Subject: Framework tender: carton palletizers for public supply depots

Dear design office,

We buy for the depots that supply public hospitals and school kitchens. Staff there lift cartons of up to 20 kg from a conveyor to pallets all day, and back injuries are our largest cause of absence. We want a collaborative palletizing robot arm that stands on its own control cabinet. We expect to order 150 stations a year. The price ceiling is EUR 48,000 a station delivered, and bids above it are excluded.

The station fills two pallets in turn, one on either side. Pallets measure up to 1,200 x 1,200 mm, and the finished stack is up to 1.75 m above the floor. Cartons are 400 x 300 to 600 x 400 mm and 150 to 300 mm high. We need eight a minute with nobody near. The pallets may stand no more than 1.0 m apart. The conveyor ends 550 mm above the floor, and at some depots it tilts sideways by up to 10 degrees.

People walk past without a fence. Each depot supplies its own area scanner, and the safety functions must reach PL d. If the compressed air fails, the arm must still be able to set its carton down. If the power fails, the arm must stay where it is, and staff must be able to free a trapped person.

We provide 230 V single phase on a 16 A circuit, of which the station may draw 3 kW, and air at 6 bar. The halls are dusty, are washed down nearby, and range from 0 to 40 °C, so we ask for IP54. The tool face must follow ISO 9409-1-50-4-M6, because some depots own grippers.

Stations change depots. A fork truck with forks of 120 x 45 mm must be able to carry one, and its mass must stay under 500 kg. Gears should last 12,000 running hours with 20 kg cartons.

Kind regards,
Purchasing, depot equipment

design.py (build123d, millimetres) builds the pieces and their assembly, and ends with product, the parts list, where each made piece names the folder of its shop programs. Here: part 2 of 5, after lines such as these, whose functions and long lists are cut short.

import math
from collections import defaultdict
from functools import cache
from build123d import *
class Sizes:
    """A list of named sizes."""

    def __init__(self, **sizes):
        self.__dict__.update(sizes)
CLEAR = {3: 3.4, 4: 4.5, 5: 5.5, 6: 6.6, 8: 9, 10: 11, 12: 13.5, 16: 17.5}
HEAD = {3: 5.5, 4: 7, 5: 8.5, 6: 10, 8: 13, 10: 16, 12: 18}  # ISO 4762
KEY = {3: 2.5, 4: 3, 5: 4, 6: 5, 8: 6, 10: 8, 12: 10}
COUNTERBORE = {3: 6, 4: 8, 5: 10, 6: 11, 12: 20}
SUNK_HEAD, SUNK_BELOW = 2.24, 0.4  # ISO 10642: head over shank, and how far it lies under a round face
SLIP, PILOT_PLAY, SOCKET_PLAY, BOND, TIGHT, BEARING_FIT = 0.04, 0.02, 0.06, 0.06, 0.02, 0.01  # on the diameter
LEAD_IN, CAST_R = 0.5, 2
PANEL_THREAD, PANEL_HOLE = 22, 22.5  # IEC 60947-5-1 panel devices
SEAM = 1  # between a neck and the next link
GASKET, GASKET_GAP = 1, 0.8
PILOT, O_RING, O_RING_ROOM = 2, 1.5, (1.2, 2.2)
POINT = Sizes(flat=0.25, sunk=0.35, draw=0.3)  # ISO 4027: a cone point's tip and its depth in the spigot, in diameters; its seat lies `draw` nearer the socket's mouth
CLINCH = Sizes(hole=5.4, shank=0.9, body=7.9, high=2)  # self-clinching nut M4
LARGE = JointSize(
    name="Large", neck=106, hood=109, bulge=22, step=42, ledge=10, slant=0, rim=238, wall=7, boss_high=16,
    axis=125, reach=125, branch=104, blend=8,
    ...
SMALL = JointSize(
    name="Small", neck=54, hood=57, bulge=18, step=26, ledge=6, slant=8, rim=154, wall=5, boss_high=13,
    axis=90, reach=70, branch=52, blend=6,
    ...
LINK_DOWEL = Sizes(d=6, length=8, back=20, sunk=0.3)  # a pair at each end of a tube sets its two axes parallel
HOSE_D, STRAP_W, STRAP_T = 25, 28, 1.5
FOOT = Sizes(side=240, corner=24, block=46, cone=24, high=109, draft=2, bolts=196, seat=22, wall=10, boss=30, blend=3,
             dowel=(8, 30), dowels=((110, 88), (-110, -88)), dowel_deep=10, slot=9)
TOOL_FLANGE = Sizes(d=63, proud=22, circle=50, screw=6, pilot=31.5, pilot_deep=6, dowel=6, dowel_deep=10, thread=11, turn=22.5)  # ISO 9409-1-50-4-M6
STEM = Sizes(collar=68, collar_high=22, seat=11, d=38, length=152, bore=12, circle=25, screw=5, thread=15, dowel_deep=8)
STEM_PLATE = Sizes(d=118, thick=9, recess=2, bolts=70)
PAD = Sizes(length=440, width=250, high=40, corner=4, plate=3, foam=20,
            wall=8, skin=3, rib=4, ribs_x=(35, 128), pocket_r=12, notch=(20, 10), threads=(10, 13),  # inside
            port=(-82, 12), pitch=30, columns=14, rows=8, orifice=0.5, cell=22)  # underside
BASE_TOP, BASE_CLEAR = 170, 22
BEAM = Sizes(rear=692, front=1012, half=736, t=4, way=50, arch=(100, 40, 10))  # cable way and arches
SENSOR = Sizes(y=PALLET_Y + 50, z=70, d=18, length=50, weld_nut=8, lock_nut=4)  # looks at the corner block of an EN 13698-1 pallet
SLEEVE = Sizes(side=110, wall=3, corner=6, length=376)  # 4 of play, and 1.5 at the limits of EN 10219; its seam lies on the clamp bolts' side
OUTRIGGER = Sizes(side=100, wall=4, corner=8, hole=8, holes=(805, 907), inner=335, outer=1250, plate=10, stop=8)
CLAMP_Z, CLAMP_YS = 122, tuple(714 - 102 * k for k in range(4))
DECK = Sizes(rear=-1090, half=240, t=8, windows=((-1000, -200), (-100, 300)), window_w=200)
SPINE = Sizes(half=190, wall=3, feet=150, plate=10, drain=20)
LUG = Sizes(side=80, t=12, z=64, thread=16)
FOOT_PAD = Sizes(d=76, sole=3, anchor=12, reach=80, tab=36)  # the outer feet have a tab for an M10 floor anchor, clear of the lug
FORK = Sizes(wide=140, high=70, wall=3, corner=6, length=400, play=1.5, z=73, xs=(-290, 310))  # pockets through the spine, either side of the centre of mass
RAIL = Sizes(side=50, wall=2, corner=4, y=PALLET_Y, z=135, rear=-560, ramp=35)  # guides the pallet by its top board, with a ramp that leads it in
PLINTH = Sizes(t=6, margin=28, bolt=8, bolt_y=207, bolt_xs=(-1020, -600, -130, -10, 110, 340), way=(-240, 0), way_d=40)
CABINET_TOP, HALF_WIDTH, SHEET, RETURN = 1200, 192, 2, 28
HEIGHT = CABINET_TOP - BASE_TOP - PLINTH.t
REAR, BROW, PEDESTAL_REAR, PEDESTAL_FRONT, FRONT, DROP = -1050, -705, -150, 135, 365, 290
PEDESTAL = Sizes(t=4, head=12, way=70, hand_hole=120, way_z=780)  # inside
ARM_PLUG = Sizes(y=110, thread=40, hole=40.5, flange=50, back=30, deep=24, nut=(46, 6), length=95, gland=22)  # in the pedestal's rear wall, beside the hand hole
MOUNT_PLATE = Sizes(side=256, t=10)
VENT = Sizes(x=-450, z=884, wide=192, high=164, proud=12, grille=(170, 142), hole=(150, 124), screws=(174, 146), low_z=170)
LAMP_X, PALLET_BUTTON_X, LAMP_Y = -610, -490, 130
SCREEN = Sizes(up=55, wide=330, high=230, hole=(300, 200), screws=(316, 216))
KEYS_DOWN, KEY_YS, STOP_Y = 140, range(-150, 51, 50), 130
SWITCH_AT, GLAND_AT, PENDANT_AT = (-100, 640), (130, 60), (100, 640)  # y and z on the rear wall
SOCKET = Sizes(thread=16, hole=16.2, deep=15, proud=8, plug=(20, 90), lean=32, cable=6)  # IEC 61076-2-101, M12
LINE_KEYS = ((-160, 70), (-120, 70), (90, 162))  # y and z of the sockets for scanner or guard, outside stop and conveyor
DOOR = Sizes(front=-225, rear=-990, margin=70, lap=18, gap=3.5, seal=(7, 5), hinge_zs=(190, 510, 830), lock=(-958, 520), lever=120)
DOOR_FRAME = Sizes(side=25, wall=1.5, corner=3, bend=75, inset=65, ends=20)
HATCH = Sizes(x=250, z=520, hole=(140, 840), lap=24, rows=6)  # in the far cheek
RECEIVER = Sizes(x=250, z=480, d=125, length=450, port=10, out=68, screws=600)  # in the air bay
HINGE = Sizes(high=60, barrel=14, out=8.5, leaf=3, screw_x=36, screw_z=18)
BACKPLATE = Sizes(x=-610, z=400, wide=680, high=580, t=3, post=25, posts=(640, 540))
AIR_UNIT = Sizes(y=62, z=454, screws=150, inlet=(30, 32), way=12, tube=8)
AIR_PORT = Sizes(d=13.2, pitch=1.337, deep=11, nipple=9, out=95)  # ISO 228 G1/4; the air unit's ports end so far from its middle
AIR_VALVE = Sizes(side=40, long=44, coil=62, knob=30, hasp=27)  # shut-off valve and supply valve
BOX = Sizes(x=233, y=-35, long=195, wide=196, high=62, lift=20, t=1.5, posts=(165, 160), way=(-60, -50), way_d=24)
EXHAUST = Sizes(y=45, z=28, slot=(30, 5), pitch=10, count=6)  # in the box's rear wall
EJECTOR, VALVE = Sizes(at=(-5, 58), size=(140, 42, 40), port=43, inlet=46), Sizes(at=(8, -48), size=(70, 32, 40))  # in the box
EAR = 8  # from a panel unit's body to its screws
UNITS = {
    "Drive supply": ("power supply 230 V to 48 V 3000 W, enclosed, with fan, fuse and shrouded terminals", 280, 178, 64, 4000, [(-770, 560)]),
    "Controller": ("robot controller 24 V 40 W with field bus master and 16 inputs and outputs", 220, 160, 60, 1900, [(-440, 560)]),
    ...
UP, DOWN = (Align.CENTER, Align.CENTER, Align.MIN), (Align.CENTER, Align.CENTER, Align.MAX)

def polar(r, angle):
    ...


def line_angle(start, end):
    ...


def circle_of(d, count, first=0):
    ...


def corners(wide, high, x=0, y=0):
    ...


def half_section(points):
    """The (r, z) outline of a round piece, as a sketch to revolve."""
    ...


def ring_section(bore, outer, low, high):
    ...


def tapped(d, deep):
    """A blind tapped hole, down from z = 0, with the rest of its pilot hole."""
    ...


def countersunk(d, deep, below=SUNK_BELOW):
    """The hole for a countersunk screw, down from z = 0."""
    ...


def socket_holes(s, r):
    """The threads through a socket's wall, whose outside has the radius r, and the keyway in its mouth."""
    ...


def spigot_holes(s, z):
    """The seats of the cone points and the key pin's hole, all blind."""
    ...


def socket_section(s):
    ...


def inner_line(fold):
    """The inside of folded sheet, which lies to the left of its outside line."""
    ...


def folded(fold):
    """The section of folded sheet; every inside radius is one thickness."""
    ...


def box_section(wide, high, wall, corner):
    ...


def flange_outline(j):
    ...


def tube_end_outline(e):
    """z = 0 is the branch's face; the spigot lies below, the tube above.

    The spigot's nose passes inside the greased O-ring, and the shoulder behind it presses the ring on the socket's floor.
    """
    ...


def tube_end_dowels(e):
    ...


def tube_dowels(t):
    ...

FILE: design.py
@cache
def make_tube_end(e):
    s = e.socket
    with BuildPart() as end:
        revolve(half_section(tube_end_outline(e)), Axis.Z)
        add(spigot_holes(s, -s.back), mode=Mode.SUBTRACT)
        with Locations(*tube_end_dowels(e)):
            Cylinder(LINK_DOWEL.d / 2, e.tube.d / 4, align=DOWN, mode=Mode.SUBTRACT)
    return end.part


@cache
def make_link_tube(t):
    with BuildPart() as tube:
        revolve(ring_section(t.d - 2 * t.wall, t.d, 0, t.length), Axis.Z)
        with Locations(*tube_dowels(t)):
            Cylinder(LINK_DOWEL.d / 2, t.wall + 1, align=DOWN, mode=Mode.SUBTRACT)
    return tube.part


@cache
def make_strap(t):
    """A band round a link's tube and the hose, which lies toward +x."""
    r, hose, out = t.d / 2, HOSE_D / 2 + 0.5, (t.d + HOSE_D) / 2 + 0.5
    touch = math.degrees(math.acos((r - hose) / out))
    with BuildPart() as strap:
        with BuildSketch():
            for grow, mode in ((STRAP_T, Mode.ADD), (0, Mode.SUBTRACT)):
                (x, y), (u, v) = polar(r + grow, touch), polar(hose + grow, touch)
                with BuildLine():
                    ThreePointArc((x, y), (-r - grow, 0), (x, -y))
                    Line((x, -y), (out + u, -v))
                    ThreePointArc((out + u, -v), (out + hose + grow, 0), (out + u, v))
                    Line((out + u, v), (x, y))
                make_face(mode=mode)
        extrude(amount=STRAP_W / 2, both=True)
    return strap.part


def foot_mouth():
    return Pos(0, 0, FOOT.high) * Rot(180, 0, 0)


def foot_hollow(beyond=0):
    """Cored to even walls round the four bolt bosses."""
    f, bore, shoulder = FOOT, LARGE.socket.d / 2 - 5, FOOT.high - LARGE.socket.deep - 6
    side, waist = f.side - 2 * f.wall - 2, foot_neck_r(f.block + f.cone) - f.wall
    with BuildPart() as hollow:
        with BuildSketch(Plane.XY.offset(-beyond)) as plan:
            Rectangle(side, side)
            with Locations(*corners(side, side)):
                RectangleRounded(side - f.bolts + f.boss, side - f.bolts + f.boss, f.boss / 2, mode=Mode.SUBTRACT)
            fillet([v for v in plan.vertices() if max(abs(v.X), abs(v.Y)) > side / 2 - 0.1], 6)
        extrude(amount=f.block - f.wall - 2 + beyond)
        fillet(hollow.edges().group_by(Axis.Z)[-1], 4)
        revolve(half_section([(0, 1), (LARGE.branch - 1, 1), (LARGE.branch - 1, f.block), (waist, f.block + f.cone), (waist, shoulder - 6), (bore, shoulder),
                              (bore, f.high + beyond), (0, f.high + beyond)]), Axis.Z)
    return hollow.part


def foot_neck_r(z):
    return LARGE.branch + (FOOT.high - z) * math.tan(math.radians(FOOT.draft))


@cache
def foot_skin():
    waist = FOOT.block + FOOT.cone
    with BuildPart() as body:
        with BuildSketch():
            RectangleRounded(FOOT.side, FOOT.side, FOOT.corner)
        extrude(amount=FOOT.block, taper=FOOT.draft)
        fillet(body.edges().group_by(Axis.Z)[-1], 4)
        revolve(half_section([(0, 1), (LARGE.branch + 10, 1), (LARGE.branch + 10, FOOT.block), (foot_neck_r(waist), waist), (LARGE.branch, FOOT.high), (0, FOOT.high)]), Axis.Z)
        fillet([e for e in body.edges().filter_by(GeomType.CIRCLE) if abs(e.radius - LARGE.branch - 10) < 0.01], FOOT.blend)
    return body.part


@cache
def make_foot():
    s, (hole, slot) = LARGE.socket, FOOT.dowels
    with BuildPart() as foot:
        add(foot_skin())
        add(foot_hollow(), mode=Mode.SUBTRACT)
        revolve(foot_mouth() * socket_section(s), Axis.Z, mode=Mode.SUBTRACT)
        with Locations(foot_mouth()):
            add(socket_holes(s, LARGE.branch), mode=Mode.SUBTRACT)
        with BuildSketch():  # one dowel places it; the other only clocks it, in a slot along their line
            with Locations(hole):
                Circle(FOOT.dowel[0] / 2)
            with Locations(slot):
                SlotOverall(FOOT.slot, FOOT.dowel[0] + PILOT_PLAY, rotation=line_angle(hole, slot))
        extrude(amount=FOOT.dowel_deep, mode=Mode.SUBTRACT)
        with Locations(*[(x, y, FOOT.block) for x, y in corners(FOOT.bolts, FOOT.bolts)]):
            CounterBoreHole(CLEAR[12] / 2, COUNTERBORE[12] / 2, FOOT.block - FOOT.seat)
    return foot.part


# ================================================================ tool
def tool_flange_outline():
    j, f = SMALL, TOOL_FLANGE
    outline = flange_outline(j)
    r, bore = outline[1][0], outline[5][0]
    return [(f.pilot / 2, -f.proud, LEAD_IN), (f.d / 2, -f.proud, 1.5), (f.d / 2, -SEAM), (r, -SEAM, LEAD_IN), *outline[2:6], (bore, f.pilot_deep - f.proud, 0.2), (f.pilot / 2, f.pilot_deep - f.proud)]


def tool_holes():
    return circle_of(TOOL_FLANGE.circle, 4, TOOL_FLANGE.turn)


DOWEL_AT = polar(TOOL_FLANGE.circle / 2, TOOL_FLANGE.turn + 45)


@cache
def make_tool_flange():
    j, f, g = SMALL, TOOL_FLANGE, SMALL.gear
    under = lambda x, y: Pos(x, y, -f.proud) * Rot(180, 0, 0)
    with BuildPart() as flange:
        revolve(half_section(tool_flange_outline()), Axis.Z)
        with Locations(*[under(*p) for p in circle_of(g.out_circle, g.out_count)]):
            CounterBoreHole(CLEAR[g.out_screw] / 2, COUNTERBORE[g.out_screw] / 2, f.proud + j.face - j.web)
        with Locations(*[under(*p) for p in tool_holes()]):
            add(tapped(f.screw, f.thread), mode=Mode.SUBTRACT)
        with Locations(under(*DOWEL_AT)):
            Hole(f.dowel / 2, f.dowel_deep)
    return flange.part


def stem_outline():
    s, pilot = STEM, (TOOL_FLANGE.pilot - SLIP) / 2
    return [(s.bore / 2, -s.length, LEAD_IN), (s.d / 2, -s.length, LEAD_IN), (s.d / 2, -s.collar_high), (s.collar / 2, -s.collar_high, 1.5), (s.collar / 2, 0, LEAD_IN),
            (pilot, 0), (pilot, 4, LEAD_IN), (s.bore / 2, 4, LEAD_IN)]


def stem_holes():
    return circle_of(STEM.circle, 4, 45)


@cache
def make_stem():
    s = STEM
    with BuildPart() as stem:
        revolve(half_section(stem_outline()), Axis.Z)
        with Locations(*[Pos(x, y, -s.collar_high) * Rot(180, 0, 0) for x, y in tool_holes()]):
            CounterBoreHole(CLEAR[6] / 2, COUNTERBORE[6] / 2, s.collar_high - s.seat)
        with Locations((*DOWEL_AT, 0)):
            Hole(TOOL_FLANGE.dowel / 2 + 0.05, s.dowel_deep)
        with Locations(*[Pos(x, y, -s.length) * Rot(180, 0, 0) for x, y in stem_holes()]):
            add(tapped(s.screw, s.thread), mode=Mode.SUBTRACT)
    return stem.part


def stem_plate_outline():
    p, seat = STEM_PLATE, (STEM.d + 0.1) / 2
    return [(STEM.bore / 2, 0), (p.d / 2, 0, LEAD_IN), (p.d / 2, p.thick, 1.5), (seat, p.thick, LEAD_IN), (seat, p.thick - p.recess), (STEM.bore / 2, p.thick - p.recess)]


@cache
def make_stem_plate():
    with BuildPart() as plate:
        revolve(half_section(stem_plate_outline()), Axis.Z)
        with Locations(*[Pos(x, y, 0) * Rot(180, 0, 0) for x, y in stem_holes()]):
            add(countersunk(STEM.screw, STEM_PLATE.thick), mode=Mode.SUBTRACT)
        with Locations(*corners(STEM_PLATE.bolts, STEM_PLATE.bolts)):
            Hole(CLEAR[6] / 2)
    return plate.part


def pad_outline(inset=0):
    with BuildSketch() as sketch:
        RectangleRounded(PAD.length - 2 * inset, PAD.width - 2 * inset, PAD.corner)
    return sketch.sketch


def pad_pockets():
    """Middle and size of each vacuum chamber."""
    def spans(half, ribs):
        edges = [PAD.wall - half, *[r + side * PAD.rib / 2 for r in sorted([*ribs, *(-r for r in ribs)]) for side in (-1, 1)], half - PAD.wall]
        return [((a + b) / 2, b - a) for a, b in zip(edges[::2], edges[1::2])]
    return [(x, y, long, wide) for x, long in spans(PAD.length / 2, PAD.ribs_x) for y, wide in spans(PAD.width / 2, PAD.ribs_x[:1])]


def pad_chambers():
    with BuildSketch() as sketch:
        for x, y, long, wide in pad_pockets():
            with Locations((x, y)):
                RectangleRounded(long, wide, PAD.pocket_r)
    return sketch.sketch


def pad_notches():
    """Ends of the channels that join the chambers."""
    x, y = max(p[0] for p in pad_pockets()), max(p[1] for p in pad_pockets())
    return [((-x, row), (x, row)) for row in (-y, 0, y)] + [((0, -y), (0, y))]


def pad_screws():
    """Round the rim, and at each crossing of the ribs, so that the blow-off cannot bulge the valve plate."""
    x, y = (PAD.length - PAD.wall) / 2 - 1, (PAD.width - PAD.wall) / 2 - 1
    return corners(2 * x - 3, 2 * y - 3) + corners(2 * x, 2 * PAD.ribs_x[0]) + [p for rib in PAD.ribs_x for row in (y, PAD.ribs_x[0]) for p in corners(2 * rib, 2 * row)]


@cache
def make_gripper_body():
    with BuildPart() as body:
        extrude(pad_outline(), PAD.high)
        extrude(pad_chambers(), PAD.high - PAD.skin, mode=Mode.SUBTRACT)
        with BuildSketch():
            for a, b in pad_notches():
                SlotCenterPoint(((a[0] + b[0]) / 2, (a[1] + b[1]) / 2), b, PAD.notch[0])
        extrude(amount=PAD.notch[1], mode=Mode.SUBTRACT)
        with Locations(*[Pos(x, y, 0) * Rot(180, 0, 0) for x, y in pad_screws()]):
            add(tapped(4, PAD.threads[0]), mode=Mode.SUBTRACT)
        with Locations(*[(x, y, PAD.high) for x, y in corners(STEM_PLATE.bolts, STEM_PLATE.bolts)]):
            add(tapped(6, PAD.threads[1]), mode=Mode.SUBTRACT)
        with Locations(PAD.port):
            Hole(PANEL_HOLE / 2)
    return body.part


@cache
def make_gripper_gasket():
    with BuildPart() as gasket:
        with BuildSketch():
            add(pad_outline())
            add(pad_chambers(), mode=Mode.SUBTRACT)  # the ribs bear on it too
            with Locations(*pad_screws()):
                Circle(CLEAR[4] / 2, mode=Mode.SUBTRACT)
        extrude(amount=GASKET)
    return gasket.part


@cache
def make_valve_plate():
    with BuildPart() as plate:
        with BuildSketch():
            add(pad_outline())
            with GridLocations(PAD.pitch, PAD.pitch, PAD.columns, PAD.rows):  # throttles: a cell that the carton leaves open leaks under 2 l/min
                Circle(PAD.orifice / 2, mode=Mode.SUBTRACT)
        extrude(amount=PAD.plate)
        with Locations(*[Pos(x, y, 0) * Rot(180, 0, 0) for x, y in pad_screws()]):
            add(countersunk(4, PAD.plate, 0), mode=Mode.SUBTRACT)
    return plate.part


@cache
def make_foam_pad():
    with BuildPart() as foam:
        with BuildSketch():
            add(pad_outline(1))
            with GridLocations(PAD.pitch, PAD.pitch, PAD.columns, PAD.rows):
                Circle(PAD.cell / 2, mode=Mode.SUBTRACT)
        extrude(amount=PAD.foam)
    return foam.part


@cache
def make_hose_fitting():
    """Bulkhead elbow with an O-ring under its flange; its swivelling barb and clamping nut lean toward +x."""
    groove = [(FITTING_RING / 2 + u * O_RING_ROOM[1], v * O_RING_ROOM[0]) for u, v in ((0, 0), (0, 1), (1, 1), (1, 0))]
    with BuildPart() as fitting:
        revolve(half_section([(0, -14), (PANEL_THREAD / 2, -14), (PANEL_THREAD / 2, 0), *groove, (23, 0), (23, 5), (12, 5), (12, 38), (0, 38)]), Axis.Z)
        with BuildSketch(Plane.XY.offset(10)):
            RegularPolygon(15, 6, major_radius=False)
        extrude(amount=12)
        with Locations((0, 0, 38)):
            Sphere(12.5)
        with Locations(BARB):
            Cylinder(9.5, BARB_LENGTH, align=DOWN)
            Cylinder(HOSE_NUT[0] / 2, HOSE_NUT[1], align=DOWN)
            Cylinder(7.5, BARB_LENGTH, align=DOWN, mode=Mode.SUBTRACT)
        with Locations((0, 0, 40)):
            Cylinder(8, 60, align=DOWN, mode=Mode.SUBTRACT)
    return fitting.part


BARB_LENGTH, HOSE_NUT, FITTING_RING = 42, (29, 14), 30
BARB = Pos(0, 0, 38) * Rot(0, 45, 0) * Pos(0, 0, BARB_LENGTH)


# ================================================================ base
BEAM_FOLD = Sizes(plane=Plane.XZ, t=BEAM.t, line=[(BEAM.front, BASE_CLEAR), (BEAM.front, BASE_TOP), (BEAM.rear, BASE_TOP), (BEAM.rear, BASE_CLEAR)])
SLEEVE_AT = (BEAM.front - BEAM.t - SLEEVE.side / 2, BASE_TOP - BEAM.t - SLEEVE.side / 2)  # x and z of its middle
OUTRIGGER_AT = tuple(v - (SLEEVE.side - 2 * SLEEVE.wall - OUTRIGGER.side) / 2 for v in SLEEVE_AT)  # pressed to the rear and down
SPINE_HIGH = BASE_TOP - DECK.t - BASE_CLEAR
SPINE_LENGTH = BEAM.rear - DECK.rear - SPINE.plate
SPINE_FOLD = Sizes(plane=Plane.YZ.offset(DECK.rear + SPINE.plate), t=SPINE.wall,
                   line=[(side * SPINE.half, BASE_CLEAR + up) for side, up in ((-1, SPINE_HIGH), (-1, 0), (1, 0), (1, SPINE_HIGH))])


def plinth_bolts():
    return [(x, side * PLINTH.bolt_y) for x in PLINTH.bolt_xs for side in (-1, 1)]


def sensor_holes():
    return [(side * SENSOR.y, SENSOR.z) for side in (-1, 1)]


@cache
def make_cross_beam():
    wide, high, leg = BEAM.arch
    with BuildPart() as beam:
        extrude(folded(BEAM_FOLD), BEAM.half, both=True)
        with BuildSketch(Plane.YZ.offset(BEAM.front)):
            with Locations(*[(side * y, CLAMP_Z) for y in CLAMP_YS for side in (-1, 1)]):
                Circle(CLEAR[16] / 2)
        extrude(amount=-BEAM.t, mode=Mode.SUBTRACT)
        with BuildSketch(Plane.YZ.offset(BEAM.rear)):
            with Locations(*sensor_holes()):
                Circle(SENSOR.d / 2 + 0.25)
            with Locations((0, SENSOR.z)):
                Circle(BEAM.way / 2)
            with Locations(*[(side * (BEAM.half - leg - wide / 2), BASE_CLEAR) for side in (-1, 1)]):  # a spanner reaches the foot and its lock nut here
                RectangleRounded(wide, 2 * high, 8)
        extrude(amount=BEAM.t, mode=Mode.SUBTRACT)
    return beam.part


@cache
def make_beam_end():
    """Closes the cross beam; its origin is the middle of the outrigger's opening."""
    x, z = SLEEVE_AT
    with BuildPart() as end:
        with BuildSketch() as outline:
            with Locations((BEAM.rear - x, BASE_CLEAR - z)):
                Rectangle(BEAM.front - BEAM.rear, BASE_TOP - BASE_CLEAR, align=(Align.MIN, Align.MIN))
            fillet(outline.vertices().group_by(Axis.Y)[-1], 2 * BEAM.t)
            RectangleRounded(SLEEVE.side - 2 * SLEEVE.wall + 1, SLEEVE.side - 2 * SLEEVE.wall + 1, SLEEVE.corner, mode=Mode.SUBTRACT)
        extrude(amount=BEAM.t)
    return end.part


def sleeve_holes():
    """Along the sleeve, from its outer end."""
    return [BEAM.half - y for y in CLAMP_YS]


@cache
def make_sleeve(side):
    with BuildPart() as sleeve:
        extrude(box_section(SLEEVE.side, SLEEVE.side, SLEEVE.wall, SLEEVE.corner), SLEEVE.length)
        with Locations(*[Pos(SLEEVE.side / 2, side * (CLAMP_Z - SLEEVE_AT[1]), z) * Rot(0, 90, 0) for z in sleeve_holes()]):
            Cylinder(CLEAR[16] / 2, SLEEVE.wall + 1, align=DOWN, mode=Mode.SUBTRACT)
    return sleeve.part


def outrigger_holes():
    return [Pos(OUTRIGGER.side / 2, 0, y - OUTRIGGER.inner) * Rot(0, 90, 0) for y in OUTRIGGER.holes]


def outrigger_stops():
    """Tapped above and below, so that it fits either side. The screw's head meets the sleeve's inner end at full extension."""
    o = OUTRIGGER
    along = BEAM.half - SLEEVE.length - HEAD[o.stop] / 2 - 0.5 - o.inner
    return [Pos(0, side * o.side / 2, along) * Rot(-90 * side, 0, 0) for side in (-1, 1)]


@cache
def make_outrigger():
    o = OUTRIGGER
    with BuildPart() as outrigger:
        extrude(box_section(o.side, o.side, o.wall, o.corner), o.outer - o.inner)
        for spots, d in ((outrigger_holes(), o.hole), (outrigger_stops(), o.stop)):
            with Locations(*spots):
                Cylinder(d / 2, o.wall + 1, align=DOWN, mode=Mode.SUBTRACT)
    return outrigger.part


# Length of each piece of a guide, and the mitres at its start and its end
RAIL_CUT = (BEAM.rear - RAIL.rear, 0, RAIL.ramp / 2)
RAMP_CUT = ((RAIL.y - RAIL.side / 2 - SPINE.half) / math.sin(math.radians(RAIL.ramp)), -RAIL.ramp / 2, 90 - RAIL.ramp)


@cache
def make_guide_tube(length, start, end):
    """Its +x side faces the pallet."""
    with BuildPart() as tube:
        extrude(Plane.XY.offset(-RAIL.side) * box_section(RAIL.side, RAIL.side, RAIL.wall, RAIL.corner), length + 2 * RAIL.side)
        split(bisect_by=Plane(Rot(0, -start, 0)))
        split(bisect_by=Plane(Pos(0, 0, length) * Rot(0, -end, 0)), keep=Keep.BOTTOM)
    return tube.part


@cache
def make_outrigger_end():
    with BuildPart() as end:
        with BuildSketch():
            RectangleRounded(OUTRIGGER.side, OUTRIGGER.side, OUTRIGGER.corner)
        extrude(amount=OUTRIGGER.plate)
    return end.part


@cache
def make_spine_tube():
    """A trough that the deck closes to a tube, with windows for the fork pockets."""
    with BuildPart() as tube:
        extrude(folded(SPINE_FOLD), SPINE_LENGTH, dir=(1, 0, 0))
        with BuildSketch(Plane.XZ):
            with Locations(*[(x, FORK.z) for x in FORK.xs]):
                RectangleRounded(FORK.wide + FORK.play, FORK.high + FORK.play, FORK.corner)
        extrude(amount=SPINE.half, both=True, mode=Mode.SUBTRACT)
        with Locations(PLINTH.way):
            Hole(SPINE.drain / 2)
    return tube.part


@cache
def make_fork_pocket():
    """A truck's fork comes in from either side, under the pallet rail."""
    with BuildPart() as pocket:
        extrude(box_section(FORK.wide, FORK.high, FORK.wall, FORK.corner), FORK.length)
    return pocket.part


@cache
def make_spine_end():
    with BuildPart() as end:
        with BuildSketch():
            RectangleRounded(2 * SPINE.half, SPINE_HIGH, 2 * SPINE.wall)
        extrude(amount=SPINE.plate)
    return end.part


@cache
def make_deck():
    with BuildPart() as deck:
        with BuildSketch() as outline:
            with Locations((DECK.rear, 0)):
                Rectangle(BEAM.rear - DECK.rear, 2 * DECK.half, align=(Align.MIN, Align.CENTER))
            fillet(outline.vertices().group_by(Axis.X)[0], 15)
            for start, end in DECK.windows:
                with Locations(((start + end) / 2, 0)):
                    RectangleRounded(end - start, DECK.window_w, 20, mode=Mode.SUBTRACT)
            with Locations(*plinth_bolts()):
                Circle(PLINTH.bolt / 2, mode=Mode.SUBTRACT)  # tapped
        extrude(amount=DECK.t)
    return deck.part


@cache
def make_foot_lug():
    with BuildPart() as lug:
        with BuildSketch():
            RectangleRounded(LUG.side, LUG.side, 6)
            Circle(LUG.thread / 2, mode=Mode.SUBTRACT)
        extrude(amount=LUG.t)
    return lug.part


# ================================================================ cabinet
REAR_HOOD = Sizes(plane=Plane.XZ, t=SHEET, line=[(PEDESTAL_REAR, HEIGHT), (BROW, HEIGHT), (REAR, HEIGHT - DROP), (REAR, 0)])
FRONT_HOOD = Sizes(plane=Plane.XZ, t=SHEET, line=[(FRONT, 0), (FRONT, HEIGHT), (PEDESTAL_FRONT, HEIGHT)])
PEDESTAL_HALF = Sizes(plane=Plane.XY, t=PEDESTAL.t, line=[(PEDESTAL_FRONT, 0), (PEDESTAL_FRONT, HALF_WIDTH), (PEDESTAL_REAR, HALF_WIDTH), (PEDESTAL_REAR, 0)])
FAR_WALL = Sizes(plane=Plane.XY, t=SHEET, line=[(PEDESTAL_REAR, HALF_WIDTH - RETURN), (PEDESTAL_REAR, HALF_WIDTH), (REAR + SHEET, HALF_WIDTH)])
NEAR_WALL = Sizes(plane=Plane.XY, t=SHEET, line=[(x, -y) for x, y in FAR_WALL.line[::-1]])
CHEEK = Sizes(plane=Plane.XY, t=SHEET, line=[(FRONT - SHEET, HALF_WIDTH), (PEDESTAL_FRONT, HALF_WIDTH), (PEDESTAL_FRONT, HALF_WIDTH - RETURN)])
PEDESTAL_MIDDLE = (PEDESTAL_REAR + PEDESTAL_FRONT) / 2
SLOPE = Plane(((BROW + REAR) / 2, 0, HEIGHT - DROP / 2), x_dir=(0, -1, 0), z_dir=(-DROP, 0, BROW - REAR))
REAR_FACE = Plane((REAR, 0, 0), x_dir=(0, -1, 0), z_dir=(-1, 0, 0))
NEAR_FACE = Plane((0, -HALF_WIDTH, 0), x_dir=(1, 0, 0), z_dir=(0, -1, 0))
FAR_FACE = Plane((0, HALF_WIDTH, 0), x_dir=(-1, 0, 0), z_dir=(0, 1, 0))
FRONT_FACE = Plane((FRONT, 0, 0), x_dir=(0, 1, 0), z_dir=(1, 0, 0))
TOP_FACE = Plane.XY.offset(HEIGHT)
HINGE_X = DOOR.front + DOOR.lap + HINGE.out
SLOPE_KEYS = [(-y, -KEYS_DOWN) for y in (*KEY_YS, STOP_Y)]
TOP_KEYS = [(x, side * LAMP_Y) for x in (LAMP_X, PALLET_BUTTON_X) for side in (-1, 1)]
REAR_KEYS = [(-y, z) for y, z in (SWITCH_AT, GLAND_AT)]
PENDANT_KEY = (-PENDANT_AT[0], PENDANT_AT[1])


def panel_cut(wide_high, screws, x, y):
    """Cut-out and screw holes of a panel unit."""
    with BuildSketch() as sketch:
        with Locations((x, y)):
            RectangleRounded(wide_high[0] + 1, wide_high[1] + 1, 2)
        with Locations(*corners(*screws, x, y)):
            Circle(CLEAR[4] / 2)
    return sketch.sketch


def round_holes(d, points):
    with BuildSketch() as sketch:
        with Locations(*points):
            Circle(d / 2)
    return sketch.sketch

@cache
def make_plinth():
    with BuildPart() as plinth:
        with BuildSketch():
            with Locations(((REAR + FRONT) / 2, 0)):
                RectangleRounded(FRONT - REAR + 2 * PLINTH.margin, 2 * (HALF_WIDTH + PLINTH.margin + 2), 10)
            add(round_holes(CLEAR[PLINTH.bolt], plinth_bolts()), mode=Mode.SUBTRACT)
            add(round_holes(PLINTH.way_d, [PLINTH.way]), mode=Mode.SUBTRACT)
        extrude(amount=-PLINTH.t)
    return plinth.part


@cache
def make_pedestal_half():
    with BuildPart() as half:
        extrude(folded(PEDESTAL_HALF), HEIGHT, dir=(0, 0, 1))
        with BuildSketch(Plane.YZ):  # cable way
            with Locations((0, PEDESTAL.way_z)):
                Circle(PEDESTAL.hand_hole / 2)
        extrude(amount=FRONT, both=True, mode=Mode.SUBTRACT)
        extrude(Plane.YZ * round_holes(ARM_PLUG.hole, [(ARM_PLUG.y, PEDESTAL.way_z)]), PEDESTAL_REAR, mode=Mode.SUBTRACT)
    return half.part


@cache
def make_pedestal_head():
    play = 2 * PEDESTAL.t + 0.1
    with BuildPart() as head:
        with BuildSketch():
            with Locations((PEDESTAL_MIDDLE, 0)):
                RectangleRounded(PEDESTAL_FRONT - PEDESTAL_REAR - play, 2 * HALF_WIDTH - play, PEDESTAL.t + 1)
            Circle(PEDESTAL.way / 2, mode=Mode.SUBTRACT)
            add(round_holes(12, corners(FOOT.bolts, FOOT.bolts)), mode=Mode.SUBTRACT)  # M12
            add(round_holes(FOOT.dowel[0], FOOT.dowels), mode=Mode.SUBTRACT)
        extrude(amount=-PEDESTAL.head)
    return head.part


@cache
def make_mounting_plate():
    with BuildPart() as plate:
        with BuildSketch():
            RectangleRounded(MOUNT_PLATE.side, MOUNT_PLATE.side, 10)
            Circle(PEDESTAL.way / 2, mode=Mode.SUBTRACT)
            add(round_holes(CLEAR[12], corners(FOOT.bolts, FOOT.bolts)), mode=Mode.SUBTRACT)
            add(round_holes(CLEAR[FOOT.dowel[0]], FOOT.dowels), mode=Mode.SUBTRACT)
        extrude(amount=MOUNT_PLATE.t)
    return plate.part


@cache
def make_rear_hood():
    with BuildPart() as hood:
        extrude(folded(REAR_HOOD), HALF_WIDTH, both=True)
        for face, holes in ((TOP_FACE, round_holes(PANEL_HOLE, TOP_KEYS)),
                            (SLOPE, round_holes(PANEL_HOLE, SLOPE_KEYS) + panel_cut(SCREEN.hole, SCREEN.screws, 0, SCREEN.up)),
                            (REAR_FACE, round_holes(PANEL_HOLE, REAR_KEYS) + round_holes(SOCKET.hole, [PENDANT_KEY]) + panel_cut(VENT.hole, VENT.screws, 0, VENT.low_z))):
            extrude(face * holes, SHEET, dir=-face.z_dir, mode=Mode.SUBTRACT)
    return hood.part


def wall(fold):
    """A side wall of the control bay, cut to the hood's inside."""
    inside = inner_line(REAR_HOOD)
    with BuildPart() as blank:
        extrude(folded(fold), HEIGHT, dir=(0, 0, 1))
        with BuildSketch(Plane.XZ) as outline:
            Polygon((0, 0), (0, HEIGHT - SHEET), *inside[1:], align=None)
            fillet([v for v in outline.vertices() if v.X < 0 < v.Y], SHEET)
        extrude(amount=HALF_WIDTH + 1, both=True, mode=Mode.INTERSECT)
    return blank.part


@cache
def make_near_wall():
    with BuildPart() as near:
        add(wall(NEAR_WALL))
        extrude(NEAR_FACE * panel_cut(VENT.hole, VENT.screws, VENT.x, VENT.z), SHEET, dir=(0, 1, 0), mode=Mode.SUBTRACT)
    return near.part


def doorway_corners(grow):
    """The door's opening, grown all round; seen from outside, so that x runs to the rear."""
    m, pitch = DOOR.margin - grow, DROP / (BROW - REAR)
    front, rear, top = -DOOR.front - grow, -DOOR.rear + grow, HEIGHT - m
    slope_z = lambda x: HEIGHT - (x + BROW) * pitch - m * math.hypot(1, pitch)
    return [(front, m), (rear, m), (rear, slope_z(rear)), (-BROW + (slope_z(-BROW) - top) / pitch, top), (front, top)]


def doorway(grow):
    with BuildSketch() as sketch:
        Polygon(*doorway_corners(grow), align=None)
        fillet(sketch.vertices(), 8)
    return sketch.sketch


def hinge_screws(side):
    """side 1 is the door's leaf, -1 the wall's."""
    return [(-HINGE_X + side * HINGE.screw_x, z + k * HINGE.screw_z) for z in DOOR.hinge_zs for k in (-1, 1)]


@cache
def make_far_wall():
    with BuildPart() as far:
        add(wall(FAR_WALL))
        extrude(FAR_FACE * (doorway(0) + round_holes(CLINCH.hole, hinge_screws(-1))), SHEET, dir=(0, -1, 0), mode=Mode.SUBTRACT)
    return far.part


@cache
def make_door():
    with BuildPart() as door:
        with BuildSketch():
            add(doorway(DOOR.lap))
            add(round_holes(CLINCH.hole, hinge_screws(1)), mode=Mode.SUBTRACT)
            add(round_holes(PANEL_HOLE, [(-DOOR.lock[0], DOOR.lock[1])]), mode=Mode.SUBTRACT)
        extrude(amount=SHEET)
    return door.part


def door_frame_line():
    """Along the door's four free edges, open toward the hinges."""
    first, *bends, last = doorway_corners(-DOOR_FRAME.inset)
    end, z = DOOR_FRAME.ends - DOOR.front, -DOOR_FRAME.side / 2
    return [Vector(x, y, z) for x, y in ((end, first[1]), *bends, (end, last[1]))]


@cache
def make_door_frame():
    """Stiffens the door, so that one lock squeezes the whole seal."""
    f, line = DOOR_FRAME, door_frame_line()
    with BuildPart() as frame:
        with BuildLine() as path:
            FilletPolyline(*line, radius=f.bend)
        with BuildSketch(Plane(line[0], x_dir=(0, 1, 0), z_dir=(1, 0, 0))):
            add(box_section(f.side, f.side, f.wall, f.corner))
        sweep(path=path.wire())
    return frame.part


@cache
def make_door_seal():
    with BuildPart() as seal:
        with BuildSketch():
            add(doorway(1 + DOOR.seal[0]))
            add(doorway(1), mode=Mode.SUBTRACT)
        extrude(amount=-DOOR.seal[1])
    return seal.part


@cache
def make_near_cheek():
    with BuildPart() as cheek:
        extrude(folded(CHEEK), HEIGHT - SHEET, dir=(0, 0, 1))
        fillet(cheek.edges().filter_by(Axis.Y).group_by(Axis.X)[-1], SHEET)
    return cheek.part


def hatch_screws():
    (wide, high), lap = HATCH.hole, HATCH.lap
    return [(u * (wide + lap) / 2, (row / (HATCH.rows - 1) - 0.5) * (high + lap)) for u in (-1, 1) for row in range(HATCH.rows)]


def hatch_outline(grow):
    with BuildSketch() as sketch:
        RectangleRounded(HATCH.hole[0] + 2 * grow, HATCH.hole[1] + 2 * grow, 10)
    return sketch.sketch


@cache
def make_far_cheek():
    """Its hatch opens the air bay and the pedestal's hand hole."""
    with BuildPart() as cheek:
        add(make_near_cheek())
        extrude(FAR_FACE * (Pos(-HATCH.x, HATCH.z) * (hatch_outline(0) + round_holes(CLINCH.hole, hatch_screws()))), SHEET, dir=(0, -1, 0), mode=Mode.SUBTRACT)
    return cheek.part


@cache
def make_hatch_cover():
    with BuildPart() as cover:
        extrude(hatch_outline(HATCH.lap) - round_holes(CLEAR[4], hatch_screws()), SHEET)
    return cover.part


@cache
def make_hatch_gasket():
    with BuildPart() as gasket:
        extrude(hatch_outline(HATCH.lap - 1) - hatch_outline(1) - round_holes(CLEAR[4], hatch_screws()), GASKET)
    return gasket.part


def box_posts():
    return corners(*BOX.posts)


def air_unit_screws():
    return [(AIR_UNIT.y + side * AIR_UNIT.screws / 2, AIR_UNIT.z + 34) for side in (-1, 1)]


@cache
def make_front_hood():
    with BuildPart() as hood:
        extrude(folded(FRONT_HOOD), HALF_WIDTH, both=True)
        for face, holes in ((TOP_FACE, round_holes(CLINCH.hole, corners(*BOX.posts, BOX.x, BOX.y)) + round_holes(BOX.way_d, [(BOX.x + BOX.way[0], BOX.y + BOX.way[1])])),
                            (FRONT_FACE, round_holes(CLINCH.hole, air_unit_screws()) + round_holes(AIR_UNIT.way, [AIR_UNIT.inlet]) + round_holes(SOCKET.hole, LINE_KEYS))):
            extrude(face * holes, SHEET, dir=-face.z_dir, mode=Mode.SUBTRACT)
    return hood.part


def unit_screws(name, x, z):
    return [(x, z + side * (UNITS[name][2] / 2 + EAR)) for side in (-1, 1)]


def backplate_posts():
    return corners(*BACKPLATE.posts, BACKPLATE.x, BACKPLATE.z)


def backplate_threads():
    """Seen from the door."""
    return [(-x, z) for name, unit in UNITS.items() for at in unit[5] for x, z in unit_screws(name, *at)] + [(-EARTH_STUD[0], EARTH_STUD[1])]


EARTH_STUD, EARTH_LUG = (-598, 185), Sizes(washer=0.5, t=0.8, reach=15, barrel=5)


@cache
def make_backplate():
    b = BACKPLATE
    with BuildPart() as plate:
        with BuildSketch():
            with Locations((-b.x, b.z)):
                RectangleRounded(b.wide, b.high, 6)
            add(round_holes(CLEAR[6], [(-x, z) for x, z in backplate_posts()]), mode=Mode.SUBTRACT)
            add(round_holes(CLINCH.hole, backplate_threads()), mode=Mode.SUBTRACT)
        extrude(amount=b.t)
    return plate.part


BOX_TRAY = Sizes(plane=Plane.XZ, t=BOX.t, line=[(-BOX.long / 2, BOX.high - BOX.t), (-BOX.long / 2, 0), (BOX.long / 2, 0), (BOX.long / 2, BOX.high - BOX.t)])
BOX_LID = Sizes(plane=Plane.YZ, t=BOX.t, line=[(BOX.wide / 2, 0), (BOX.wide / 2, BOX.high), (-BOX.wide / 2, BOX.high), (-BOX.wide / 2, 0)])
BOX_FACE = Plane((BOX.long / 2, 0, 0), x_dir=(0, 1, 0), z_dir=(1, 0, 0))
SWITCH_WINDOW = Sizes(at=(24, 31), size=(72, 30), face=(78, 36))
HOSE_PORT = Pos(EJECTOR.at[0] + EJECTOR.port, EJECTOR.at[1] + EJECTOR.size[1] / 2, EJECTOR.size[2] / 2) * Rot(-90, 0, 0)  # on the far side, well under the shoulder's sweep


def box_unit_screws(unit):
    return [(unit.at[0] + side * (unit.size[0] / 2 - 10), unit.at[1]) for side in (-1, 1)]


@cache
def make_box_tray():
    with BuildPart() as tray:
        extrude(folded(BOX_TRAY), BOX.wide / 2 - 2 * BOX.t - 0.2, both=True)
        holes = round_holes(CLEAR[4], box_posts() + box_unit_screws(EJECTOR) + box_unit_screws(VALVE)) + round_holes(BOX.way_d, [BOX.way])
        extrude(holes, BOX.t, dir=(0, 0, 1), mode=Mode.SUBTRACT)
        with BuildSketch(BOX_FACE):
            with Locations(SWITCH_WINDOW.at):
                RectangleRounded(SWITCH_WINDOW.size[0] + 0.4, SWITCH_WINDOW.size[1] + 0.4, 1)
        extrude(amount=-BOX.t, mode=Mode.SUBTRACT)
        with BuildSketch(BOX_FACE.offset(-BOX.long)):  # the ejector's exhaust leaves here
            with Locations((EXHAUST.y, EXHAUST.z)), GridLocations(EXHAUST.pitch, 1, EXHAUST.count, 1):
                SlotOverall(*EXHAUST.slot, rotation=90)
        extrude(amount=BOX.t, mode=Mode.SUBTRACT)
    return tray.part


@cache
def make_box_lid():
    with BuildPart() as lid:
        extrude(folded(BOX_LID), BOX.long / 2, both=True)
        extrude(Plane.XY.offset(BOX.high) * round_holes(CLEAR[4], box_posts()), BOX.t, dir=(0, 0, -1), mode=Mode.SUBTRACT)
        with Locations(Pos(0, 0, BOX.t) * HOSE_PORT):
            Cylinder(PANEL_THREAD / 2 + 1, BOX.wide, align=UP, mode=Mode.SUBTRACT)
    return lid.part


# ================================================================ bought units of the cabinet; z = 0 is the face they sit on
# Buttons, selector, stop button, main switch, fan and solenoid valves are each drawn as one piece, without their moving parts
def barrel(neck, deep):
    """The part of a panel device that goes through its hole."""
    return [(0, -deep), (10, -deep), (10, -neck), (PANEL_THREAD / 2, -neck), (PANEL_THREAD / 2, 0)]


@cache
def make_lamp():
    with BuildPart() as lamp:
        revolve(half_section(barrel(14, 30) + [(30, 0), (30, 12, 1), (28, 12), (28, 24), (0, 24)]), Axis.Z)
        with Locations((0, 0, 24)):
            Sphere(28, arc_size1=0, align=UP)
    return lamp.part


@cache
def make_button():
    with BuildPart() as button:
        revolve(half_section(barrel(14, 40) + [(15, 0), (15, 12, 1.5), (11.5, 12), (11.5, 10), (11, 10), (11, 15, 1), (0, 15)]), Axis.Z)
    return button.part


@cache
def make_selector():
    with BuildPart() as selector:
        revolve(half_section(barrel(14, 40) + [(15, 0), (15, 12, 1.5), (10, 12), (10, 20, 1), (0, 20)]), Axis.Z)
        with Locations((0, 0, 20)):  # the key's slot
            Box(2, 9, 8, align=DOWN, mode=Mode.SUBTRACT)
    return selector.part


@cache
def make_emergency_stop():
    with BuildPart() as stop:
        revolve(half_section(barrel(14, 45) + [(30, 0), (30, 1.5), (14, 1.5), (14, 22), (20, 22), (20, 34, 4), (0, 35)]), Axis.Z)
    return stop.part


@cache
def make_main_switch():
    with BuildPart() as switch:
        revolve(half_section(barrel(14, 60) + [(24, 0), (24, 18, 2), (0, 18)]), Axis.Z)
        Box(64, 64, 5, align=UP)
        Box(12, 46, 34, align=UP)
    return switch.part


@cache
def make_gland():
    with BuildPart() as gland:
        revolve(half_section([(5.5, -12), (PANEL_THREAD / 2, -12), (PANEL_THREAD / 2, 0), (12, 0), (12, 26, 4), (5.5, 26)]), Axis.Z)
        with BuildSketch():
            RegularPolygon(13.5, 6, major_radius=False)
            Circle(6, mode=Mode.SUBTRACT)
        extrude(amount=6)
    return gland.part


@cache
def make_line_socket():
    with BuildPart() as socket:
        revolve(half_section([(0, -SOCKET.deep), (SOCKET.thread / 2, -SOCKET.deep, LEAD_IN), (SOCKET.thread / 2, 0), (7.5, 0), (7.5, SOCKET.proud, LEAD_IN),
                              (6, SOCKET.proud), (6, -1), (4.1, -1), (4.1, 7), (0, 7)]), Axis.Z)
        with BuildSketch():
            RegularPolygon(9.5, 6, major_radius=False)
            Circle(7, mode=Mode.SUBTRACT)
        extrude(amount=3)
    return socket.part


@cache
def make_arm_socket():
    a = ARM_PLUG
    r = a.thread / 2
    with BuildPart() as socket:
        revolve(half_section([(0, -6), (r - 4, -6), (r - 4, -a.deep, LEAD_IN), (r, -a.deep, LEAD_IN), (r, 0), (a.flange / 2, 0), (a.flange / 2, 4, LEAD_IN), (r, 4), (r, a.back, 2), (0, a.back)]), Axis.Z)
        with Locations((r - 4, 0, -6)):  # key
            Box(4, 3, a.deep - 8, align=DOWN)
    return socket.part


@cache
def make_arm_plug():
    """Its coupling nut, drawn as one with it, screws onto the socket, and its gland grips the harness."""
    a = ARM_PLUG
    r, nut, end = a.thread / 2, a.flange / 2, -a.deep - 1
    with BuildPart() as plug:
        revolve(half_section([(0, -6), (r - 4.1, -6, LEAD_IN), (r - 4.1, end), (r, end), (r, -a.deep / 2), (nut, -a.deep / 2, 1), (nut, end - 10, 1), (r, end - 10), (r, 22 - a.length, 2),
                              (r - 4, 22 - a.length), (r - 4, -a.length, 2), (a.gland / 2, -a.length), (a.gland / 2, 1 - a.length), (0, 1 - a.length)]), Axis.Z)
        with Locations((r - 4, 0, -6)):
            Box(4.2, 3.2, a.deep - 6, align=DOWN, mode=Mode.SUBTRACT)
    return plug.part


TONGUE_T = 4


@cache
def make_lock():
    with BuildPart() as lock:
        revolve(half_section([(5.1, -12), (PANEL_THREAD / 2, -12), (PANEL_THREAD / 2, 0), (14, 0), (14, 4, 1), (5.1, 4)]), Axis.Z)
    return lock.part


@cache
def make_lock_spindle():
    """Its lever, which has a key cylinder in the hub, is pressed down to open."""
    with BuildPart() as spindle:
        revolve(half_section([(2.5, -13), (5, -13), (5, 4.2), (12, 4.2), (12, 40, 1.5), (0, 40), (0, -5), (2.5, -5)]), Axis.Z)
        with BuildSketch(Plane.XY.offset(29)):
            SlotCenterPoint((-DOOR.lever / 2, 0), (-DOOR.lever, 0), 18)
        extrude(amount=9)
        with Locations((0, 0, 40)):  # the key's slot
            Box(2, 9, 8, align=DOWN, mode=Mode.SUBTRACT)
        with Locations((0, 0, -13)):
            Box(7, 7, TONGUE_T - 0.2, align=DOWN)
            Cylinder(2.5, TONGUE_T, align=DOWN, mode=Mode.SUBTRACT)
    return spindle.part


@cache
def make_lock_tongue():
    """Cranked, and reaching toward +x."""
    behind = -2 * SHEET - DOOR.gap
    with BuildPart() as tongue:
        with BuildSketch(Plane.XZ):
            Polygon((-9, -13 - TONGUE_T), (24, -13 - TONGUE_T), (30, behind - TONGUE_T), (44, behind - TONGUE_T), (44, behind), (28, behind), (22, -13), (-9, -13), align=None)
        extrude(amount=9, both=True)
        ramps = tongue.edges().filter_by(Axis.X).filter_by(lambda e: e.center().X > 30).group_by(Axis.Z)[-1]
        with Locations(*[Pos(e.center()) * Rot(math.copysign(20, -e.center().Y), 0, 0) for e in ramps]):  # they draw the door onto its seal
            Box(20, 20, 4.8, mode=Mode.SUBTRACT)
        Box(7.1, 7.1, 40, mode=Mode.SUBTRACT)
    return tongue.part


@cache
def make_hinge_leaf(on_door):
    """z runs along the pin, and the wall lies at y = -HINGE.out."""
    h = HINGE
    side, low = (-1, DOOR.gap + SHEET - h.out) if on_door else (1, -h.out)
    knuckles = [(-h.high / 6, h.high / 6)] if on_door else [(-h.high / 2, -h.high / 6 - 0.2), (h.high / 6 + 0.2, h.high / 2)]
    with BuildPart() as leaf:
        with Locations((side * (h.barrel / 2 + 1.5), low, 0)):
            Box(h.screw_x - 2, h.leaf, h.high, align=(Align.MAX if on_door else Align.MIN, Align.MIN, Align.CENTER))
        for start, end in knuckles:
            with Locations((0, 0, start)):
                Cylinder(h.barrel / 2, end - start, align=UP)
            with Locations((side * 6, low + h.leaf / 2, start)):
                Box(8, h.leaf, end - start, align=UP)
        Cylinder(3.05 if on_door else 3, h.high, mode=Mode.SUBTRACT if on_door else Mode.ADD)
        with Locations(*[Pos(side * h.screw_x, low, k * h.screw_z) * Rot(90, 0, 0) for k in (-1, 1)]):
            Cylinder(CLEAR[4] / 2, 2 * h.leaf + 1, mode=Mode.SUBTRACT)
    return leaf.part


@cache
def make_vent(deep):
    """A louvred filter grille, with a fan behind it if it is deep."""
    v = VENT
    with BuildPart() as vent:
        with BuildSketch():
            RectangleRounded(v.wide, v.high, 5)
        extrude(amount=v.proud)
        chamfer(vent.edges().group_by(Axis.Z)[-1], 3)
        Box(*v.hole, deep, align=DOWN)
        extrude(Plane.XY.offset(v.proud) * box_section(*v.grille, 1, 3), -1, mode=Mode.SUBTRACT)  # the grille snaps out of its frame, to change the mat
        with Locations((0, 3, v.proud - 3)), GridLocations(1, 10, 1, 13):  # the louvres shed water outward
            Box(v.wide - 30, 3.6, 14, rotation=(50, 0, 0), mode=Mode.SUBTRACT)
        with Locations((0, 0, v.proud - 6)):
            Cylinder(v.hole[1] / 2 - 5, deep + v.proud, align=DOWN, mode=Mode.SUBTRACT)
        with Locations(*corners(*v.screws)):
            Cylinder(2, 10, align=UP, mode=Mode.SUBTRACT)
    return vent.part


@cache
def make_screen():
    s = SCREEN
    with BuildPart() as screen:
        with BuildSketch():
            RectangleRounded(s.wide, s.high, 6)
        extrude(amount=10)
        Box(*s.hole, 36, align=DOWN)
        with Locations((0, 0, 10)):
            Box(294, 166, 1, align=DOWN, mode=Mode.SUBTRACT)  # 13.3 inch glass
        with Locations(*corners(*s.screws)):
            Cylinder(2, 8, align=UP, mode=Mode.SUBTRACT)
    return screen.part


@cache
def make_unit(name):
    _, wide, high, deep, _, _ = UNITS[name]
    with BuildPart() as unit:
        Box(wide, high, deep, align=UP)
        with Locations(*[(0, side * high / 2, deep) for side in (-1, 1)]):  # terminal ledges
            Box(wide - 8, 28, 10, align=DOWN, mode=Mode.SUBTRACT)
        if wide > 100 and high > 60:  # cooling slots
            with Locations((0, 0, deep)), GridLocations(12, 1, wide // 16, 1):
                Box(5, high - 50, 3, align=DOWN, mode=Mode.SUBTRACT)
        Box(20, high + 4 * EAR, 3, align=UP)
        with Locations(*unit_screws(name, 0, 0)):
            Hole(CLEAR[4] / 2)
    return unit.part


@cache
def make_air_unit():
    """Filter regulator with its gauge, and mist separator, side by side on a bracket; y is up."""
    upright = Rot(-90, 0, 0)
    with BuildPart() as unit:
        with Locations((0, 34, 0)):
            Box(AIR_UNIT.screws + 18, 20, 3, align=UP)
        with Locations((0, 10, 0)):
            Box(24, 68, 30, align=UP)
        for x in (-35, 35):
            with Locations((x, 0, 6)):
                Box(56, 56, 56, align=UP)
            with Locations(Pos(x, -28, 34) * upright):
                Cylinder(20, 85, align=DOWN)
                Cylinder(5, 105, align=DOWN)
        with Locations(*[Pos(x, 28, 34) * upright for x in (-35, 35)]):  # the knob's spindle, and the filter's indicator
            Cylinder(9, 22, align=UP)
        with Locations((-35, 0, 62)):
            Cylinder(20, 18, align=UP)
        with Locations(Pos(0, 0, 34) * Rot(0, 90, 0)):
            Cylinder(10, 2 * AIR_PORT.out)
            Cylinder(5, 2 * AIR_PORT.out, mode=Mode.SUBTRACT)
            with Locations((0, 0, -AIR_PORT.out)):
                Cylinder(AIR_PORT.d / 2, AIR_PORT.deep, align=UP, mode=Mode.SUBTRACT)
        with Locations(*[(side * AIR_UNIT.screws / 2, 34) for side in (-1, 1)]):
            Hole(CLEAR[4] / 2)
    return unit.part


@cache
def make_air_knob():
    with BuildPart() as knob:
        revolve(half_section([(0, 22), (9.1, 22), (9.1, 0), (22, 0), (22, 10), (19, 14), (19, 60, 2), (0, 60)]), Axis.Z)
    return knob.part


def valve_body():
    """Its nipple screws into a port at z = 0, and the tube comes in from +z."""
    v = AIR_VALVE
    with BuildPart() as body:
        Box(v.side, v.side, v.long, align=UP)
        chamfer(body.edges().filter_by(Axis.Z), 3)
        Cylinder(AIR_PORT.d / 2, AIR_PORT.nipple, align=DOWN)
        Hole(AIR_UNIT.tube / 2)
    return body.part


def hasp():
    """The padlock's eye, toward +x."""
    with BuildSketch() as sketch:
        SlotCenterPoint((AIR_VALVE.hasp / 2, 0), (AIR_VALVE.hasp, 0), 14)
        with Locations((AIR_VALVE.hasp, 0)):
            Circle(3.5, mode=Mode.SUBTRACT)
    return sketch.sketch


VALVE_TOP = Plane((AIR_VALVE.side / 2, 0, AIR_VALVE.long / 2), x_dir=(0, 1, 0), z_dir=(1, 0, 0))


@cache
def make_shut_off_valve():
    """A quarter turn shuts the shop's air off, vents the station and brings the two eyes together."""
    with BuildPart() as valve:
        add(valve_body())
        extrude(VALVE_TOP * hasp(), 3)
        with Locations(VALVE_TOP):
            Cylinder(5, 15, align=UP)
        with Locations(Pos(0, -AIR_VALVE.side / 2, AIR_VALVE.long / 2) * Rot(90, 0, 0)):  # silencer
            Cylinder(8, 25, align=UP)
    return valve.part


@cache
def make_shut_off_knob():
    with BuildPart() as knob:
        revolve(half_section([(0, 0), (AIR_VALVE.knob / 2, 0), (AIR_VALVE.knob / 2, 14, 1), (0, 14)]), Axis.Z)
        extrude(hasp(), 3)
        Box(AIR_VALVE.side, 8, 26, align=UP)
        Cylinder(5.1, 12, align=UP, mode=Mode.SUBTRACT)
    return knob.part


@cache
def make_supply_valve():
    """Shut unless the controller holds it open, so that a dead station uses no air."""
    with BuildPart() as valve:
        add(valve_body())
        with Locations(VALVE_TOP):
            Box(22, 30, AIR_VALVE.coil - AIR_VALVE.side / 2, align=UP)
    return valve.part


@cache
def make_receiver():
    """Should the shop's air fail, it feeds the ejector for the seconds that the arm needs to set the carton down; y is up."""
    r = RECEIVER
    with BuildPart() as tank:
        with Locations(Pos(0, 0, r.out) * Rot(90, 0, 0)):
            Cylinder(r.d / 2, r.length)
            fillet(tank.edges().filter_by(GeomType.CIRCLE), 0.3 * r.d)
            Cylinder(11, r.length + 2 * r.port)
            with Locations((0, 0, r.length / 2 + r.port)):
                Cylinder(AIR_PORT.d / 2, AIR_PORT.deep, align=DOWN, mode=Mode.SUBTRACT)
        with Locations(*[(0, side * (r.length - r.d) / 2, 0) for side in (-1, 1)]):  # saddles
            Box(30, 30, 12, align=UP)
        Box(30, r.screws + 24, 3, align=UP)
        with Locations(*[(0, side * r.screws / 2, 0) for side in (-1, 1)]):
            Cylinder(CLEAR[6] / 2, 3, align=UP, mode=Mode.SUBTRACT)
    return tank.part


GROMMET_WALL, SIGNAL_CABLE = 2, 4
SENSOR_WAYS, BOX_WAYS = ((0, -5), (0, 5)), ((-4, -4), (-4, 4), (4, 0))  # the box's third is the air tube's
GROMMETS = {"Air tube grommet": (AIR_UNIT.way, SHEET), "Pedestal grommet": (PEDESTAL.hand_hole, PEDESTAL.t), "Head grommet": (PEDESTAL.way, PEDESTAL.head + MOUNT_PLATE.t),
            "Beam grommet": (BEAM.way, BEAM.t)}  # hole and wall


@cache
def make_grommet(hole, t, ways=()):
    """With ways it is a closed one, which seals round each cable."""
    bore, waist, lip = 0 if ways else hole / 2 - GROMMET_WALL, hole / 2, 1.5
    with BuildPart() as grommet:
        revolve(half_section([(bore, -t - lip), (waist, -t - lip), (waist + 0.8, -t), (waist, -t), (waist, 0), (waist + 3, 0), (waist + 3, lip, 1), (bore, lip)]), Axis.Z)
        if ways:
            with Locations(*ways):
                Hole(SIGNAL_CABLE / 2)
    return grommet.part


@cache
def make_cable_bush():
    """Seals round the tube and the two cables that go from the cabinet into the valve box."""
    r, top, squeeze = BOX.way_d / 2 + 0.2, BOX.lift + BOX.t, 1.2  # a tight push into both holes; the box squeezes its collar at both ends
    with BuildPart() as bush:
        revolve(half_section([(0, -SHEET), (r, -SHEET, LEAD_IN), (r, -squeeze), (r + 2, -squeeze), (r + 2, BOX.lift + squeeze), (r, BOX.lift + squeeze),
                              (r, top), (0, top)]), Axis.Z)
        for way, d in zip(BOX_WAYS, (SIGNAL_CABLE, SIGNAL_CABLE, AIR_UNIT.tube)):
            with Locations(way):
                Hole(d / 2)
    return bush.part


@cache
def make_lock_washer():
    with BuildPart() as washer:
        revolve(ring_section(4.3, 8, 0, EARTH_LUG.washer), Axis.Z)
    return washer.part


@cache
def make_earth_lug():
    """A ring terminal, with its barrel toward +x."""
    with BuildPart() as lug:
        with BuildSketch():
            SlotCenterPoint((3, 0), (6, 0), 8)
            Circle(4.3 / 2, mode=Mode.SUBTRACT)
        extrude(amount=EARTH_LUG.t)
        with Locations(Pos(EARTH_LUG.reach, 0, EARTH_LUG.barrel / 2) * Rot(0, 90, 0)):
            Cylinder(EARTH_LUG.barrel / 2, 8, align=DOWN)
    return lug.part


@cache
def make_box_unit(unit):
    with BuildPart() as body:
        with Locations(unit.at):
            Box(*unit.size, align=UP)
        chamfer(body.edges().filter_by(Axis.X).group_by(Axis.Z)[-1], 3)
        with Locations(*box_unit_screws(unit)):
            Cylinder(2, 9, align=UP, mode=Mode.SUBTRACT)
        if unit is EJECTOR:
            with Locations(HOSE_PORT):
                Hole(PANEL_THREAD / 2, 15)
    return body.part


@cache
def make_hose_elbow():
    """Screws into the ejector; its barb leans toward +x."""
    with BuildPart() as elbow:
        revolve(half_section([(0, -12), (PANEL_THREAD / 2, -12), (PANEL_THREAD / 2, 0), (11.5, 0), (11.5, ELBOW_HIGH), (0, ELBOW_HIGH)]), Axis.Z)
        with Locations((0, 0, ELBOW_HIGH)):
            Sphere(12)
        with Locations(ELBOW_BARB):
            Cylinder(9.5, BARB_LENGTH, align=UP)
            with Locations((0, 0, BARB_LENGTH)):
                Cylinder(HOSE_NUT[0] / 2, HOSE_NUT[1], align=DOWN)
            Cylinder(7.5, BARB_LENGTH, align=UP, mode=Mode.SUBTRACT)
        with Locations((0, 0, ELBOW_HIGH + 2)):
            Cylinder(8, 60, align=DOWN, mode=Mode.SUBTRACT)
    return elbow.part


ELBOW_HIGH = 36
ELBOW_BARB = Pos(0, 0, ELBOW_HIGH) * Rot(0, 45, 0)


@cache
def make_vacuum_switch():
    w = SWITCH_WINDOW
    with BuildPart() as switch:
        Box(*w.face, 4, align=UP)
        chamfer(switch.edges().group_by(Axis.Z)[-1], 1)
        Box(*w.size, 20, align=DOWN)
        end, catch = w.size[0] / 2, -BOX.t - 0.05
        with Locations((end, 0, 0), (-end, 0, 0)):
            Box(6, 12, 17, align=DOWN, mode=Mode.SUBTRACT)
        with BuildSketch(Plane.XZ):  # the two snap arms
            Polygon((end - 1.2, -17), (end, -17), (end, -8), (end + 0.8, catch), (end - 1.2, catch), align=None)
            mirror(about=Plane.YZ)
        extrude(amount=5, both=True)
        with Locations((-6, 0, 4)):
            Box(48, 22, 0.6, align=DOWN, mode=Mode.SUBTRACT)
    return switch.part


@cache
def make_pallet_sensor():
    with BuildPart() as sensor:
        revolve(half_section([(0, -SENSOR.length), (SENSOR.d / 2, -SENSOR.length), (SENSOR.d / 2, 0, 1), (0, 0)]), Axis.Z)
    return sensor.part


def foot_plan(anchored):
    f = FOOT_PAD
    with BuildSketch() as sketch:
        Circle(f.d / 2)
        if anchored:
            SlotCenterPoint((f.reach / 2, 0), (f.reach, 0), f.tab)
            with Locations((f.reach, 0)):
                Circle(f.anchor / 2, mode=Mode.SUBTRACT)
    return sketch.sketch


@cache
def make_levelling_foot(anchored):
    """Its spindle turns in the pad."""
    with BuildPart() as foot:
        extrude(Plane.XY.offset(FOOT_PAD.sole) * foot_plan(anchored), 10 - FOOT_PAD.sole)
        revolve(half_section([(0, 10), (18, 10), (14, 18), (8, 18), (8, 100, 1), (0, 100)]), Axis.Z)
        with BuildSketch(Plane.XY.offset(18)):
            RegularPolygon(9.5, 6, major_radius=False)
        extrude(amount=10)
    return foot.part


@cache
def make_foot_sole(anchored):
    with BuildPart() as sole:
        extrude(foot_plan(anchored), FOOT_PAD.sole)
    return sole.part


# ================================================================ standard parts
def hexagon(across):
    with BuildSketch() as sketch:
        RegularPolygon(across / 2, 6, major_radius=False)
    return sketch.sketch


@cache
def make_socket_screw(d, length):
    with BuildPart() as screw:
        revolve(half_section([(0, -length), (d / 2, -length, 0.1 * d), (d / 2, 0), (HEAD[d] / 2, 0), (HEAD[d] / 2, d, 0.08 * d), (0, d)]), Axis.Z)
        extrude(Plane.XY.offset(d) * hexagon(KEY[d]), -0.55 * d, mode=Mode.SUBTRACT)
    return screw.part


@cache
def make_countersunk_screw(d, length):
    head = SUNK_HEAD * d / 2
    with BuildPart() as screw:
        revolve(half_section([(0, -length), (d / 2, -length, 0.1 * d), (d / 2, d / 2 - head), (head, 0), (0, 0)]), Axis.Z)
        extrude(hexagon(KEY[d - 1]), -0.44 * d, mode=Mode.SUBTRACT)
    return screw.part


@cache
def make_set_screw(d, length):
    with BuildPart() as screw:
        revolve(half_section([(0, -length), (d / 2, -length, (1 - POINT.flat) * d / 2), (d / 2, 0, 0.06 * d), (0, 0)]), Axis.Z)
        extrude(hexagon(d / 2), -0.5 * d, mode=Mode.SUBTRACT)
    return screw.part


@cache
def make_hexagon_bolt(d, length):
    with BuildPart() as bolt:
        revolve(half_section([(0, -length), (d / 2, -length, 0.6), (d / 2, 0), (0, 0)]), Axis.Z)
        extrude(hexagon(1.5 * d), 0.625 * d)
    return bolt.part


@cache
def make_nut(d, across, high):
    with BuildPart() as nut:
        extrude(hexagon(across), high)
        Hole(d / 2)
    return nut.part


@cache
def make_pillar(d, high, stud):
    """Hexagon standoff with a stud below and a thread above."""
    with BuildPart() as pillar:
        extrude(hexagon(HEAD[d]), high)
        Cylinder(d / 2, stud, align=DOWN)
        with Locations((0, 0, high)):
            Hole(d / 2, pillar_thread(d, high))
    return pillar.part


def pillar_thread(d, high):
    return min(2 * d + 2, high - 0.8)
